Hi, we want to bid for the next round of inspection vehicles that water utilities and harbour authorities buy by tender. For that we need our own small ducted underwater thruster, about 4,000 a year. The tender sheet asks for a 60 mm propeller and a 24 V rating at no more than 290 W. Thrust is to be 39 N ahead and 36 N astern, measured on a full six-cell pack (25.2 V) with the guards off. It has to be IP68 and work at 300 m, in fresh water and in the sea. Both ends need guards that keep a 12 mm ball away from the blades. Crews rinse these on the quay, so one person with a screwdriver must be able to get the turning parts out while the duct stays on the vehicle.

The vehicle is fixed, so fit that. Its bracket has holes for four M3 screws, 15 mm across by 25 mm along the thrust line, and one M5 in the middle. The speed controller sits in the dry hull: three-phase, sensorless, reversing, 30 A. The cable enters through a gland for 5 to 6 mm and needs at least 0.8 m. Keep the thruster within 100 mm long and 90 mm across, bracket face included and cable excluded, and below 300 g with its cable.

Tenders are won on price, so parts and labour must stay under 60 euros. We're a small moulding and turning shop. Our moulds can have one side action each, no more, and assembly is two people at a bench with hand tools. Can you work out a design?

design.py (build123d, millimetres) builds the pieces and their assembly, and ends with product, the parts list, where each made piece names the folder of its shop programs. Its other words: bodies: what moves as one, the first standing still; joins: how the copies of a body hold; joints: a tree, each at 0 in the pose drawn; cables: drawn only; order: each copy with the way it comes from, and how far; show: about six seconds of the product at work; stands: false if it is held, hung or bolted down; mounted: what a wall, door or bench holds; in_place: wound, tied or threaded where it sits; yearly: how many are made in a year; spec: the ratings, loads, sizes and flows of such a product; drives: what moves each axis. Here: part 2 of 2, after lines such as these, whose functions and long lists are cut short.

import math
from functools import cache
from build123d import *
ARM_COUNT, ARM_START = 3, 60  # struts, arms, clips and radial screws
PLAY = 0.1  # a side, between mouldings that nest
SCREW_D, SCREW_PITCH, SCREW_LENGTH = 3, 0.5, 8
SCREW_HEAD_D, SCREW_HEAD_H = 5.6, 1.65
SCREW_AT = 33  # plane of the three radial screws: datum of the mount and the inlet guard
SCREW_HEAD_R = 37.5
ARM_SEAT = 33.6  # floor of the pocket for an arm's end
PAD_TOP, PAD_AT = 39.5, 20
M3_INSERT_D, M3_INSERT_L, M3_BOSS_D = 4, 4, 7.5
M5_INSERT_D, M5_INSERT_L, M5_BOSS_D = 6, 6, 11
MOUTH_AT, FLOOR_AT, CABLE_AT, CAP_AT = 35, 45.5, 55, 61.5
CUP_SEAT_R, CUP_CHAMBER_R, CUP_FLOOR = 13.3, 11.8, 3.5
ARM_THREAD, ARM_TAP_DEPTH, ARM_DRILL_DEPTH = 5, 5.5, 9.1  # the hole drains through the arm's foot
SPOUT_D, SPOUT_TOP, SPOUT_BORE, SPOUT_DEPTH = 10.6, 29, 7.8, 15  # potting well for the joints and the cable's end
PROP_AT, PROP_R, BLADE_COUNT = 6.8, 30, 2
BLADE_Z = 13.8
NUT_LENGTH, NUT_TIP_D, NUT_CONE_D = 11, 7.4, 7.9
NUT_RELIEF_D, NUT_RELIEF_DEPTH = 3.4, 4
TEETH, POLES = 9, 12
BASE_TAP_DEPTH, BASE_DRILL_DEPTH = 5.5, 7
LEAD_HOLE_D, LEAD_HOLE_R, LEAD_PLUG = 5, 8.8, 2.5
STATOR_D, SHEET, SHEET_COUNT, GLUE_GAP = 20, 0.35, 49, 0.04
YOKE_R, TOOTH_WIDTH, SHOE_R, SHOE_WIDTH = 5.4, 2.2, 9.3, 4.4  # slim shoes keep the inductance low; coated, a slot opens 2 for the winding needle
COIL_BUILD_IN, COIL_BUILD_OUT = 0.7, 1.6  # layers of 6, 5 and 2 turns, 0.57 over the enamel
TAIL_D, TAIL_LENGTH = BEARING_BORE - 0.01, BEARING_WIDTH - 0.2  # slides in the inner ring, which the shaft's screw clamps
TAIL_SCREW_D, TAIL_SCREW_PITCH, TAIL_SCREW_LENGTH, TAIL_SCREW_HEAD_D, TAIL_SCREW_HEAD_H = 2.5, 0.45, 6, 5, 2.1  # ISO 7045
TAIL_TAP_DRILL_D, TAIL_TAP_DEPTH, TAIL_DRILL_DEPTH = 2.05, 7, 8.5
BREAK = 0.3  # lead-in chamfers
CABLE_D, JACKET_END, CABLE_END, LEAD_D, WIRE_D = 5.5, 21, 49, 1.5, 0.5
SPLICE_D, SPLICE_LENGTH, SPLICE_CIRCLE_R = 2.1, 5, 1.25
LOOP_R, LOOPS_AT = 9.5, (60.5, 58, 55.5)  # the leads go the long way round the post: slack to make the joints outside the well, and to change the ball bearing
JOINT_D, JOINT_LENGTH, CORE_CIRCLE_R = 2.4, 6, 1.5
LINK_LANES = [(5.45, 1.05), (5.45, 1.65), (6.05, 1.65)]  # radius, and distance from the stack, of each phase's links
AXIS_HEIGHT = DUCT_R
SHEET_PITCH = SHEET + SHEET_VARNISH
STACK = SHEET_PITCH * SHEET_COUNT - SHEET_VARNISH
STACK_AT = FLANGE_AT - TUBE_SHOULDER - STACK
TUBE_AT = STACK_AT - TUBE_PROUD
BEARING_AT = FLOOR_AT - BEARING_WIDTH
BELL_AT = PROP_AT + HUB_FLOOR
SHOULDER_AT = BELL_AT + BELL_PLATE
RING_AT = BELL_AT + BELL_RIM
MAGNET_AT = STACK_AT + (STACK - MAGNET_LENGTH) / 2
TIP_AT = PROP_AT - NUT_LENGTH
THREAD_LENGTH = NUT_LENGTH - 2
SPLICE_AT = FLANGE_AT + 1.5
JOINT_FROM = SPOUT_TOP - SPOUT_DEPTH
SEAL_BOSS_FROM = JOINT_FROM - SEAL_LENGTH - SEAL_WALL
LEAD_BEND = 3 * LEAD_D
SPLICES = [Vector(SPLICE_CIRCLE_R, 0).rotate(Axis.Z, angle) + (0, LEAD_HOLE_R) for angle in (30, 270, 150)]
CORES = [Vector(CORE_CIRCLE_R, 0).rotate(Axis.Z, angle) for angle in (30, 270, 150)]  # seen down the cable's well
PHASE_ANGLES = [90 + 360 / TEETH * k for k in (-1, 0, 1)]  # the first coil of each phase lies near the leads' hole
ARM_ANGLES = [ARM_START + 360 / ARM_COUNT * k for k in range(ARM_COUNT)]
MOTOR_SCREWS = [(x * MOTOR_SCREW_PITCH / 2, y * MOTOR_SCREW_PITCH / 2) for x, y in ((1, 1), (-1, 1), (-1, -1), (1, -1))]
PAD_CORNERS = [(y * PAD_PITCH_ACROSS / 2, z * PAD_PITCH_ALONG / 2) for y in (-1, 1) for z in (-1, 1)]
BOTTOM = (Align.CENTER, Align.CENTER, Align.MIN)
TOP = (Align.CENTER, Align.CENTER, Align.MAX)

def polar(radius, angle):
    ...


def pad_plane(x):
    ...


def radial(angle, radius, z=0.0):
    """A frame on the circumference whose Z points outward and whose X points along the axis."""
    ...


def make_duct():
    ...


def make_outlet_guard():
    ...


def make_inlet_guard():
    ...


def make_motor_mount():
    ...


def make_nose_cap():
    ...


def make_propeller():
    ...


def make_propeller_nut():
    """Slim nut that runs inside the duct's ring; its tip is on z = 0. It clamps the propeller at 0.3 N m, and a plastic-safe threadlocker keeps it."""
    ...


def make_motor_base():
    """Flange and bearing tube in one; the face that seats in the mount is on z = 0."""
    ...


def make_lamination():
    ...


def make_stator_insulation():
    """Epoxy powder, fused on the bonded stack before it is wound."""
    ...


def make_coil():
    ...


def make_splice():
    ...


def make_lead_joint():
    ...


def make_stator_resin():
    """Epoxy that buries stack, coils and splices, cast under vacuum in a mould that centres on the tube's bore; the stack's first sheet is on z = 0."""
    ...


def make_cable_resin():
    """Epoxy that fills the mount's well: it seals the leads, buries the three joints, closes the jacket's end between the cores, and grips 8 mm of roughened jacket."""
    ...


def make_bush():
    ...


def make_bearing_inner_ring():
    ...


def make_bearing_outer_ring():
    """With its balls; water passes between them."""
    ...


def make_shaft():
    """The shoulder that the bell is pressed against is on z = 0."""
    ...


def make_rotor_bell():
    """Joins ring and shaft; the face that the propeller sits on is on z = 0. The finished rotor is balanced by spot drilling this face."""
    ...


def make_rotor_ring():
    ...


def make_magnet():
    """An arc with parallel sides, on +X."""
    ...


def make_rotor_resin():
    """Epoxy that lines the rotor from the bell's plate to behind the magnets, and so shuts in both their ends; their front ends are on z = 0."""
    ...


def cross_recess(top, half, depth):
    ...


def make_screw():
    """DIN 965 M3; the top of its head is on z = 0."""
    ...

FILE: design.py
@cache
def make_shaft_screw():
    """ISO 7045 M2.5, tightened to 0.5 N m. With it and the duct off, the rotor pulls out for rinsing."""
    with BuildPart() as screw:
        Cylinder(TAIL_SCREW_HEAD_D / 2, TAIL_SCREW_HEAD_H, align=BOTTOM)
        fillet(screw.edges().sort_by(Axis.Z)[-1], 1.1)
        Cylinder(TAIL_SCREW_D / 2, TAIL_SCREW_LENGTH, align=TOP)
        chamfer(screw.edges().sort_by(Axis.Z)[0], BREAK)
        add(cross_recess(TAIL_SCREW_HEAD_H, 1.3, 1.4), mode=Mode.SUBTRACT)
    return screw.part


@cache
def make_insert(thread, outside, length):
    with BuildPart() as insert:
        Cylinder(outside / 2, length, align=TOP)
        Cylinder(thread / 2, length, align=TOP, mode=Mode.SUBTRACT)
    return insert.part


def station(at):
    """A piece's frame in the product: its Z along the product's x, with its origin at that station."""
    return Plane(origin=(at, 0, AXIS_HEIGHT), x_dir=(0, 1, 0), z_dir=(1, 0, 0)).location


if __name__ == "__main__":
    assembly = Compound(children=[
        station(0) * make_duct(),  # Duct-1
        station(0) * make_outlet_guard(),  # Outlet guard-1
        station(SCREW_AT) * make_inlet_guard(),  # Inlet guard-1
        station(SCREW_AT) * make_motor_mount(),  # Motor mount-1
        station(CAP_AT) * make_nose_cap(),  # Nose cap-1
        station(PROP_AT) * make_propeller(),  # Propeller-1
        station(TIP_AT) * make_propeller_nut(),  # Propeller nut-1
        station(FLOOR_AT) * make_motor_base(),  # Motor base-1
        *[station(STACK_AT + SHEET_PITCH * k) * make_lamination() for k in range(SHEET_COUNT)],  # Stator lamination
        station(STACK_AT) * make_stator_insulation(),  # Stator insulation-1
        *[station(STACK_AT) * place * make_coil() for place in PolarLocations(0, TEETH, 90)],  # Stator coil
        *[station(SPLICE_AT) * Pos(p) * make_splice() for p in SPLICES],  # Splice
        *[station(CABLE_AT) * radial(0, JOINT_FROM) * Pos(p) * make_lead_joint() for p in CORES],  # Lead joint
        station(STACK_AT) * make_stator_resin(),  # Stator resin-1
        station(CABLE_AT) * radial(0, SPOUT_TOP) * make_cable_resin(),  # Cable resin-1
        station(TUBE_AT) * Rot(180, 0, 0) * make_bush(),  # Bush-1
        station(BEARING_AT) * make_bearing_outer_ring(),  # Bearing outer ring-1
        station(BEARING_AT) * make_bearing_inner_ring(),  # Bearing inner ring-1
        station(SHOULDER_AT) * make_shaft(),  # Shaft-1
        station(FLOOR_AT) * make_shaft_screw(),  # Shaft screw-1
        station(BELL_AT) * make_rotor_bell(),  # Rotor bell-1
        station(RING_AT) * make_rotor_ring(),  # Rotor ring-1
        *[station(MAGNET_AT) * place * make_magnet() for place in PolarLocations(0, POLES)],  # Magnet
        station(MAGNET_AT) * make_rotor_resin(),  # Rotor resin-1
        *[station(SCREW_AT) * radial(angle, SCREW_HEAD_R) * make_screw() for angle in ARM_ANGLES],  # Duct screw
        *[station(FLOOR_AT + CUP_FLOOR - PLAY) * Pos(x, y) * make_screw() for x, y in MOTOR_SCREWS],  # Motor screw
        *[station(0) * pad_plane(PAD_TOP).location * Pos(p) * make_insert(3, M3_INSERT_D, M3_INSERT_L) for p in PAD_CORNERS],  # M3 insert
        station(0) * pad_plane(PAD_TOP).location * make_insert(5, M5_INSERT_D, M5_INSERT_L),  # M5 insert-1
    ])


def copies(name, count):
    return [f"{name}-{k + 1}" for k in range(count)]


def spot(at, across=0.0, up=0.0):
    return [at, across, AXIS_HEIGHT + up]


def way(at, across, up, heading):
    return ["housing", spot(at, across, up), list(heading)]


def round_way(at, radius, angle, climb=0.0):
    """A point of a way that runs round the axis."""
    place, heading = polar(radius, angle), polar(1, angle + 90)
    return way(at, place.X, place.Y, (climb, heading.X, heading.Y))


def lead(splice, at, core, finish):
    """A motor lead from its potted splice round the post and through the well's floor to its potted joint, and the cable's core from there to the jacket."""
    hole_at, up = CABLE_AT + core.X, -core.Y
    return {"d": LEAD_D, "finish": finish, "through": [
        way(SPLICE_AT + SPLICE_LENGTH, splice.X, splice.Y, (1, 0, 0)),
        way(FLOOR_AT + LEAD_PLUG, splice.X, splice.Y, (1, 0, 0)),
        round_way(at - 0.3, LOOP_R, 135, climb=0.3),
        round_way(at, LOOP_R, 200),
        way((at + hole_at) / 2, -1.5, 0.5 - LOOP_R, (-0.25, 1, 0)),
        *[way(hole_at, SEAL_BOSS_FROM - LEAD_BEND * turn.Y, up - LEAD_BEND * (1 - turn.X), (0, turn.X, turn.Y)) for turn in (polar(1, angle) for angle in (70, 35, 0))],
        way(hole_at, JOINT_FROM + JOINT_LENGTH / 2, up, (0, 1, 0)),
        way(hole_at, JACKET_END, up, (0, 1, 0))]}


def tail(splice, angle):
    """The winding wire from a phase's first coil, clear of the flange and up the leads' hole to its splice."""
    start = polar(SHOE_R - 0.7, angle)
    across = splice - start
    heading = (0.3, *tuple(across.normalized())[:2]) if across.length > 1 else (1, 0, 0)
    return {"d": WIRE_D, "finish": "copper", "through": [
        way(STACK_AT + STACK + COIL_BUILD_OUT - 0.4, start.X, start.Y, heading),
        way(SPLICE_AT - 0.5, splice.X, splice.Y, (1, 0, 0)),
        way(SPLICE_AT + 1, splice.X, splice.Y, (1, 0, 0))]}


def link(first, last, radius, at, coil_end):
    """The winding wire that runs round the yoke, under the resin, from the coil at one angle to the coil at another."""
    places = [(YOKE_R + 1.2, coil_end), *[(radius, at)] * 3, (YOKE_R + 1.2, coil_end)]
    return {"d": WIRE_D, "finish": "copper", "through": [round_way(x, r, first + (last - first) * k / (len(places) - 1)) for k, (r, x) in enumerate(places)]}


def thread(male, start, end, d=SCREW_D, pitch=SCREW_PITCH):
    return {"male": male, "d": d, "pitch": pitch, "from": list(start), "to": list(end)}


SCREW = {"bought": f"countersunk cross-head screw DIN 965 M3 x {SCREW_LENGTH}, A4 stainless", "material": "stainless steel 316", "finish": "stainless steel",
         "grams": 0.48, "threads": [thread(True, (0, 0, -SCREW_HEAD_H), (0, 0, -SCREW_LENGTH))]}
BEARING = {"bought": "deep groove ball bearing 694, 4 x 11 x 4, open, zirconia with PEEK cage", "material": "zirconia ceramic", "finish": "white plastic"}
SHAFT_END = BEARING_AT + TAIL_LENGTH - SHOULDER_AT
SHEETS, COILS, MAGNETS, SLEEVES = copies("Stator lamination", SHEET_COUNT), copies("Stator coil", TEETH), copies("Magnet", POLES), copies("Splice", 3)
JOINTS = copies("Lead joint", 3)
INSERTS = copies("M3 insert", 4) + ["M5 insert-1"]
BLUE, BLACK = "#0f72d0 plastic", "#262626 plastic"
PHASE_COLOURS = ("#c8281e plastic", "#e0b020 plastic", "black plastic")
FROM_OUTLET, FROM_INLET = [-1, 0, 0], [1, 0, 0]
THRUST, REVERSE_THRUST = 39, 36

product = {
    "name": "Ducted underwater thruster, 60 mm, 24 V",
    "yearly": 4000,
    "pieces": {
        "Duct": {"folder": "duct", "material": "PC", "finish": BLACK},
        "Outlet guard": {"folder": "outlet_guard", "material": "PC", "finish": BLUE},
        "Inlet guard": {"folder": "inlet_guard", "material": "PC", "finish": BLUE},
        "Motor mount": {"folder": "motor_mount", "material": "PC", "finish": BLACK,
                        "threads": [thread(False, polar(ARM_SEAT, angle), polar(ARM_SEAT - ARM_THREAD, angle)) for angle in ARM_ANGLES]},
        "Nose cap": {"folder": "nose_cap", "material": "PC", "finish": BLUE},
        "Propeller": {"folder": "propeller", "material": "PBT-GF30", "finish": BLACK},  # PBT in place of glass-filled PC
        "Propeller nut": {"folder": "propeller_nut", "material": "stainless steel 316", "finish": "blackened steel",
                          "threads": [thread(False, (0, 0, 0), (0, 0, NUT_LENGTH - NUT_RELIEF_DEPTH))]},
        "Motor base": {"folder": "motor_base", "material": "stainless steel 316", "finish": "stainless steel",
                       "threads": [thread(False, (x, y, 0), (x, y, -BASE_TAP_DEPTH)) for x, y in MOTOR_SCREWS]},
        "Stator lamination": {"folder": "stator_lamination", "material": "electrical steel M270-35A", "finish": "varnished steel"},
        "Shaft": {"folder": "shaft", "material": "stainless steel 316", "finish": "stainless steel",
                  "threads": [thread(True, (0, 0, TIP_AT - SHOULDER_AT), (0, 0, TIP_AT - SHOULDER_AT + THREAD_LENGTH)),
                              thread(False, (0, 0, SHAFT_END), (0, 0, SHAFT_END - TAIL_TAP_DEPTH), TAIL_SCREW_D, TAIL_SCREW_PITCH)]},
        "Rotor bell": {"folder": "rotor_bell", "material": "stainless steel 316", "finish": "stainless steel"},
        "Rotor ring": {"folder": "rotor_ring", "material": "stainless steel 430", "finish": "black paint"},
        "Stator insulation": {"bought": "epoxy resin powder for slot insulation, class F", "material": "epoxy resin", "finish": "#2f7d4f plastic", "grams": 0.5},
        "Stator coil": {"bought": "enamelled copper winding wire 0.5 mm, class 200: motor coil of 13 turns, 24 V", "material": "copper", "finish": "copper", "grams": 1.1},
        "Splice": {"bought": "crimp splice terminal 0.5 to 0.75 mm2, insulated by a heat-shrink sleeve 5 long", "material": "copper", "finish": "black plastic", "grams": 0.05},
        "Lead joint": {"bought": "crimp butt splice terminal 0.5 mm2, insulated by a heat-shrink sleeve 6 long", "material": "copper", "finish": "black plastic", "grams": 0.08},
        "Stator resin": {"bought": "epoxy potting resin, alumina filled", "material": "epoxy resin", "finish": "black plastic", "grams": 4.8},
        "Rotor resin": {"bought": "marine epoxy potting resin for magnets", "material": "epoxy resin", "finish": "black plastic", "grams": 0.7},
        "Cable resin": {"bought": "marine epoxy potting resin, cable seal and strain relief", "material": "epoxy resin", "finish": "black plastic", "grams": 0.5},
        "Magnet": {"bought": "motor rotor arc magnet N45SH, R12 x 1.3 x 4.9 x 18, epoxy coated", "material": "NdFeB", "finish": "black paint", "grams": 0.85},
        "Bush": {"bought": "flanged plain bush 5 x 6 x 6, flange 10, plastic, underwater grade", "material": "PPS with solid lubricant", "finish": "dark grey plastic", "grams": 0.12},
        "Bearing outer ring": {**BEARING, "grams": 0.85},
        "Bearing inner ring": {**BEARING, "grams": 0.45},
        "Shaft screw": {"bought": "ISO7045 M2.5x6", "material": "stainless steel 316", "finish": "stainless steel"},  # A4, with threadlocker
        "Duct screw": SCREW,
        "Motor screw": SCREW,
        "M3 insert": {"bought": "INSERT M3x4"},
        "M5 insert": {"bought": "INSERT M5x6"},
    },
    "bodies": {
        "housing": ["Duct-1"],
        "rotor": ["Shaft-1", "Rotor bell-1", "Rotor ring-1", *MAGNETS, "Rotor resin-1", "Bearing inner ring-1", "Shaft screw-1", "Propeller-1", "Propeller nut-1"],
    },
    "joins": [
        *[[insert, "Duct-1", "press"] for insert in INSERTS],  # they are melted in, and hold by their knurl
        ["Outlet guard-1", "Duct-1", "snap"],
        ["Nose cap-1", "Motor mount-1", "press"],
        ["Bush-1", "Motor base-1", "press"],
        *[[sheet, following, "glue"] for sheet, following in zip(SHEETS, SHEETS[1:])],  # the strip's bonding varnish, baked in one go
        *[[sheet, "Motor base-1", "glue"] for sheet in SHEETS],
        ["Stator insulation-1", SHEETS[0], "glue"],
        ["Stator resin-1", "Motor base-1", "glue"],
        *[[buried, "Stator resin-1", "glue"] for buried in COILS + SLEEVES],
        ["Cable resin-1", "Motor mount-1", "glue"],
        *[[joint, "Cable resin-1", "glue"] for joint in JOINTS],
        ["Rotor bell-1", "Shaft-1", "press"],  # the nut clamps it to the shoulder
        ["Rotor ring-1", "Rotor bell-1", "glue"],  # epoxy fills the seat and the seam, and keeps the sea from the bare steel
        *[[magnet, "Rotor ring-1", "glue"] for magnet in MAGNETS],
        ["Rotor resin-1", "Rotor ring-1", "glue"],
    ],
    "joints": [{"name": "propeller", "type": "hinge", "on": "housing", "moves": "rotor", "at": spot(PROP_AT + BLADE_Z), "axis": [1, 0, 0]}],
    "drives": [{"joint": "propeller", "by": ["Stator coil-1", "Magnet-1"], "rated": 0.2, "peak": 0.3, "speed": 72000, "brake": False}],
    # Supply: 10 to 25.2 V and 12 A from the vehicle's battery, through its fuse and main switch to a sensorless
    # six-cell 30 A speed controller in the dry hull, which stops the motor when its signal fails.
    # Phases U, V, W: controller - 3 x 20 AWG polyurethane cable - joints, potted with its end - unbroken leads - potted splices -
    # three coils in series - star point.
    "cables": [
        {"d": CABLE_D, "finish": "black plastic", "through": [way(CABLE_AT, JACKET_END, 0, (0, 1, 0)), way(CABLE_AT, CABLE_END, 0, (0, 1, 0))]},
        *[lead(*phase) for phase in zip(SPLICES, LOOPS_AT, CORES, PHASE_COLOURS)],
        *[tail(splice, angle) for splice, angle in zip(SPLICES, PHASE_ANGLES)],
        *[link(angle + turn, angle + turn + 120, radius, STACK_AT - lift, STACK_AT - 0.8) for angle, (radius, lift) in zip(PHASE_ANGLES, LINK_LANES) for turn in (0, 120)],
        *[link(a + 240, b + 240, YOKE_R + 1.2, STACK_AT + STACK + 1, STACK_AT + STACK + 0.8) for a, b in zip(PHASE_ANGLES, PHASE_ANGLES[1:])],  # star point
    ],
    "order": [
        {"put": ["Motor base-1"]},
        {"group": "stator", "steps": [  # the sheets drop from the die on to a flatted mandrel, and are baked there
            {"put": [SHEETS[-1]]},
            *[{"put": [sheet], "from": FROM_OUTLET, "travel": 5} for sheet in reversed(SHEETS[:-1])],
            {"put": ["Stator insulation-1"], "in_place": "poured"},
            *[{"put": COILS[phase::3], "in_place": "wound"} for phase in range(3)],
        ]},
        {"put": ["@stator"], "from": FROM_OUTLET, "travel": 25},
        *[{"put": [sleeve], "from": FROM_INLET, "travel": 12} for sleeve in SLEEVES],  # crimped and sleeved outside, then pushed into the hole
        {"put": ["Stator resin-1"], "in_place": "poured"},
        {"put": ["Bush-1"], "from": FROM_OUTLET, "travel": 12},
        {"put": ["Bearing outer ring-1", "Bearing inner ring-1"], "from": FROM_INLET, "travel": 10},
        {"put": ["Motor mount-1"], "from": FROM_INLET, "travel": 35},
        {"put": copies("Motor screw", 4), "from": FROM_INLET, "travel": 70},
        *[{"put": [joint], "from": [0, 1, 0], "travel": 20} for joint in JOINTS],  # crimped and sleeved outside, then drawn into the well as far as its step
        {"put": ["Cable resin-1"], "in_place": "poured"},
        {"group": "rotor", "steps": [
            {"put": ["Rotor bell-1"]},
            {"put": ["Shaft-1"], "from": FROM_INLET, "travel": 25},
            {"put": ["Rotor ring-1"], "from": FROM_INLET, "travel": 40},
            {"put": MAGNETS, "from": FROM_INLET, "travel": 35},
            {"put": ["Rotor resin-1"], "in_place": "poured"},
        ]},
        {"put": ["@rotor"], "from": FROM_OUTLET, "travel": 38},
        {"put": ["Shaft screw-1"], "from": FROM_INLET, "travel": 35},
        {"put": ["Inlet guard-1"], "from": FROM_OUTLET, "travel": 75},
        {"put": ["Propeller-1"], "from": FROM_OUTLET, "travel": 95},
        {"put": ["Propeller nut-1"], "from": FROM_OUTLET, "travel": 105},
        {"group": "duct", "steps": [{"put": ["Duct-1"]}, {"put": INSERTS, "from": [0, 1, 0], "travel": 10}]},
        {"put": ["@duct"], "from": FROM_OUTLET, "travel": 155},
        *[{"put": [screw], "from": [0, polar(1, angle).X, polar(1, angle).Y], "travel": 12} for screw, angle in zip(copies("Duct screw", ARM_COUNT), ARM_ANGLES)],
        {"put": ["Outlet guard-1"], "from": FROM_OUTLET, "travel": 195},
        {"put": ["Nose cap-1"], "from": FROM_INLET, "travel": 75},
    ],
    "show": [
        {"move": {"propeller": 180}, "seconds": 1},
        {"move": {"propeller": 1440}, "seconds": 2.5, "steady": True},
        {"move": {"propeller": 0}, "seconds": 2.5},
    ],
    "stands": False,
    "mounted": INSERTS,
    "spec": {
        "grams": 245,
        "volts": 24, "watts": 290, "ip": 68,
        "loads": [{"on": "Propeller-1", "newtons": THRUST, "way": [1, 0, 0], "at": spot(PROP_AT)},
                  {"on": "Propeller-1", "newtons": REVERSE_THRUST, "way": [-1, 0, 0], "at": spot(PROP_AT)}],
        "mates": [[insert, insert[:2]] for insert in INSERTS],
    },
}
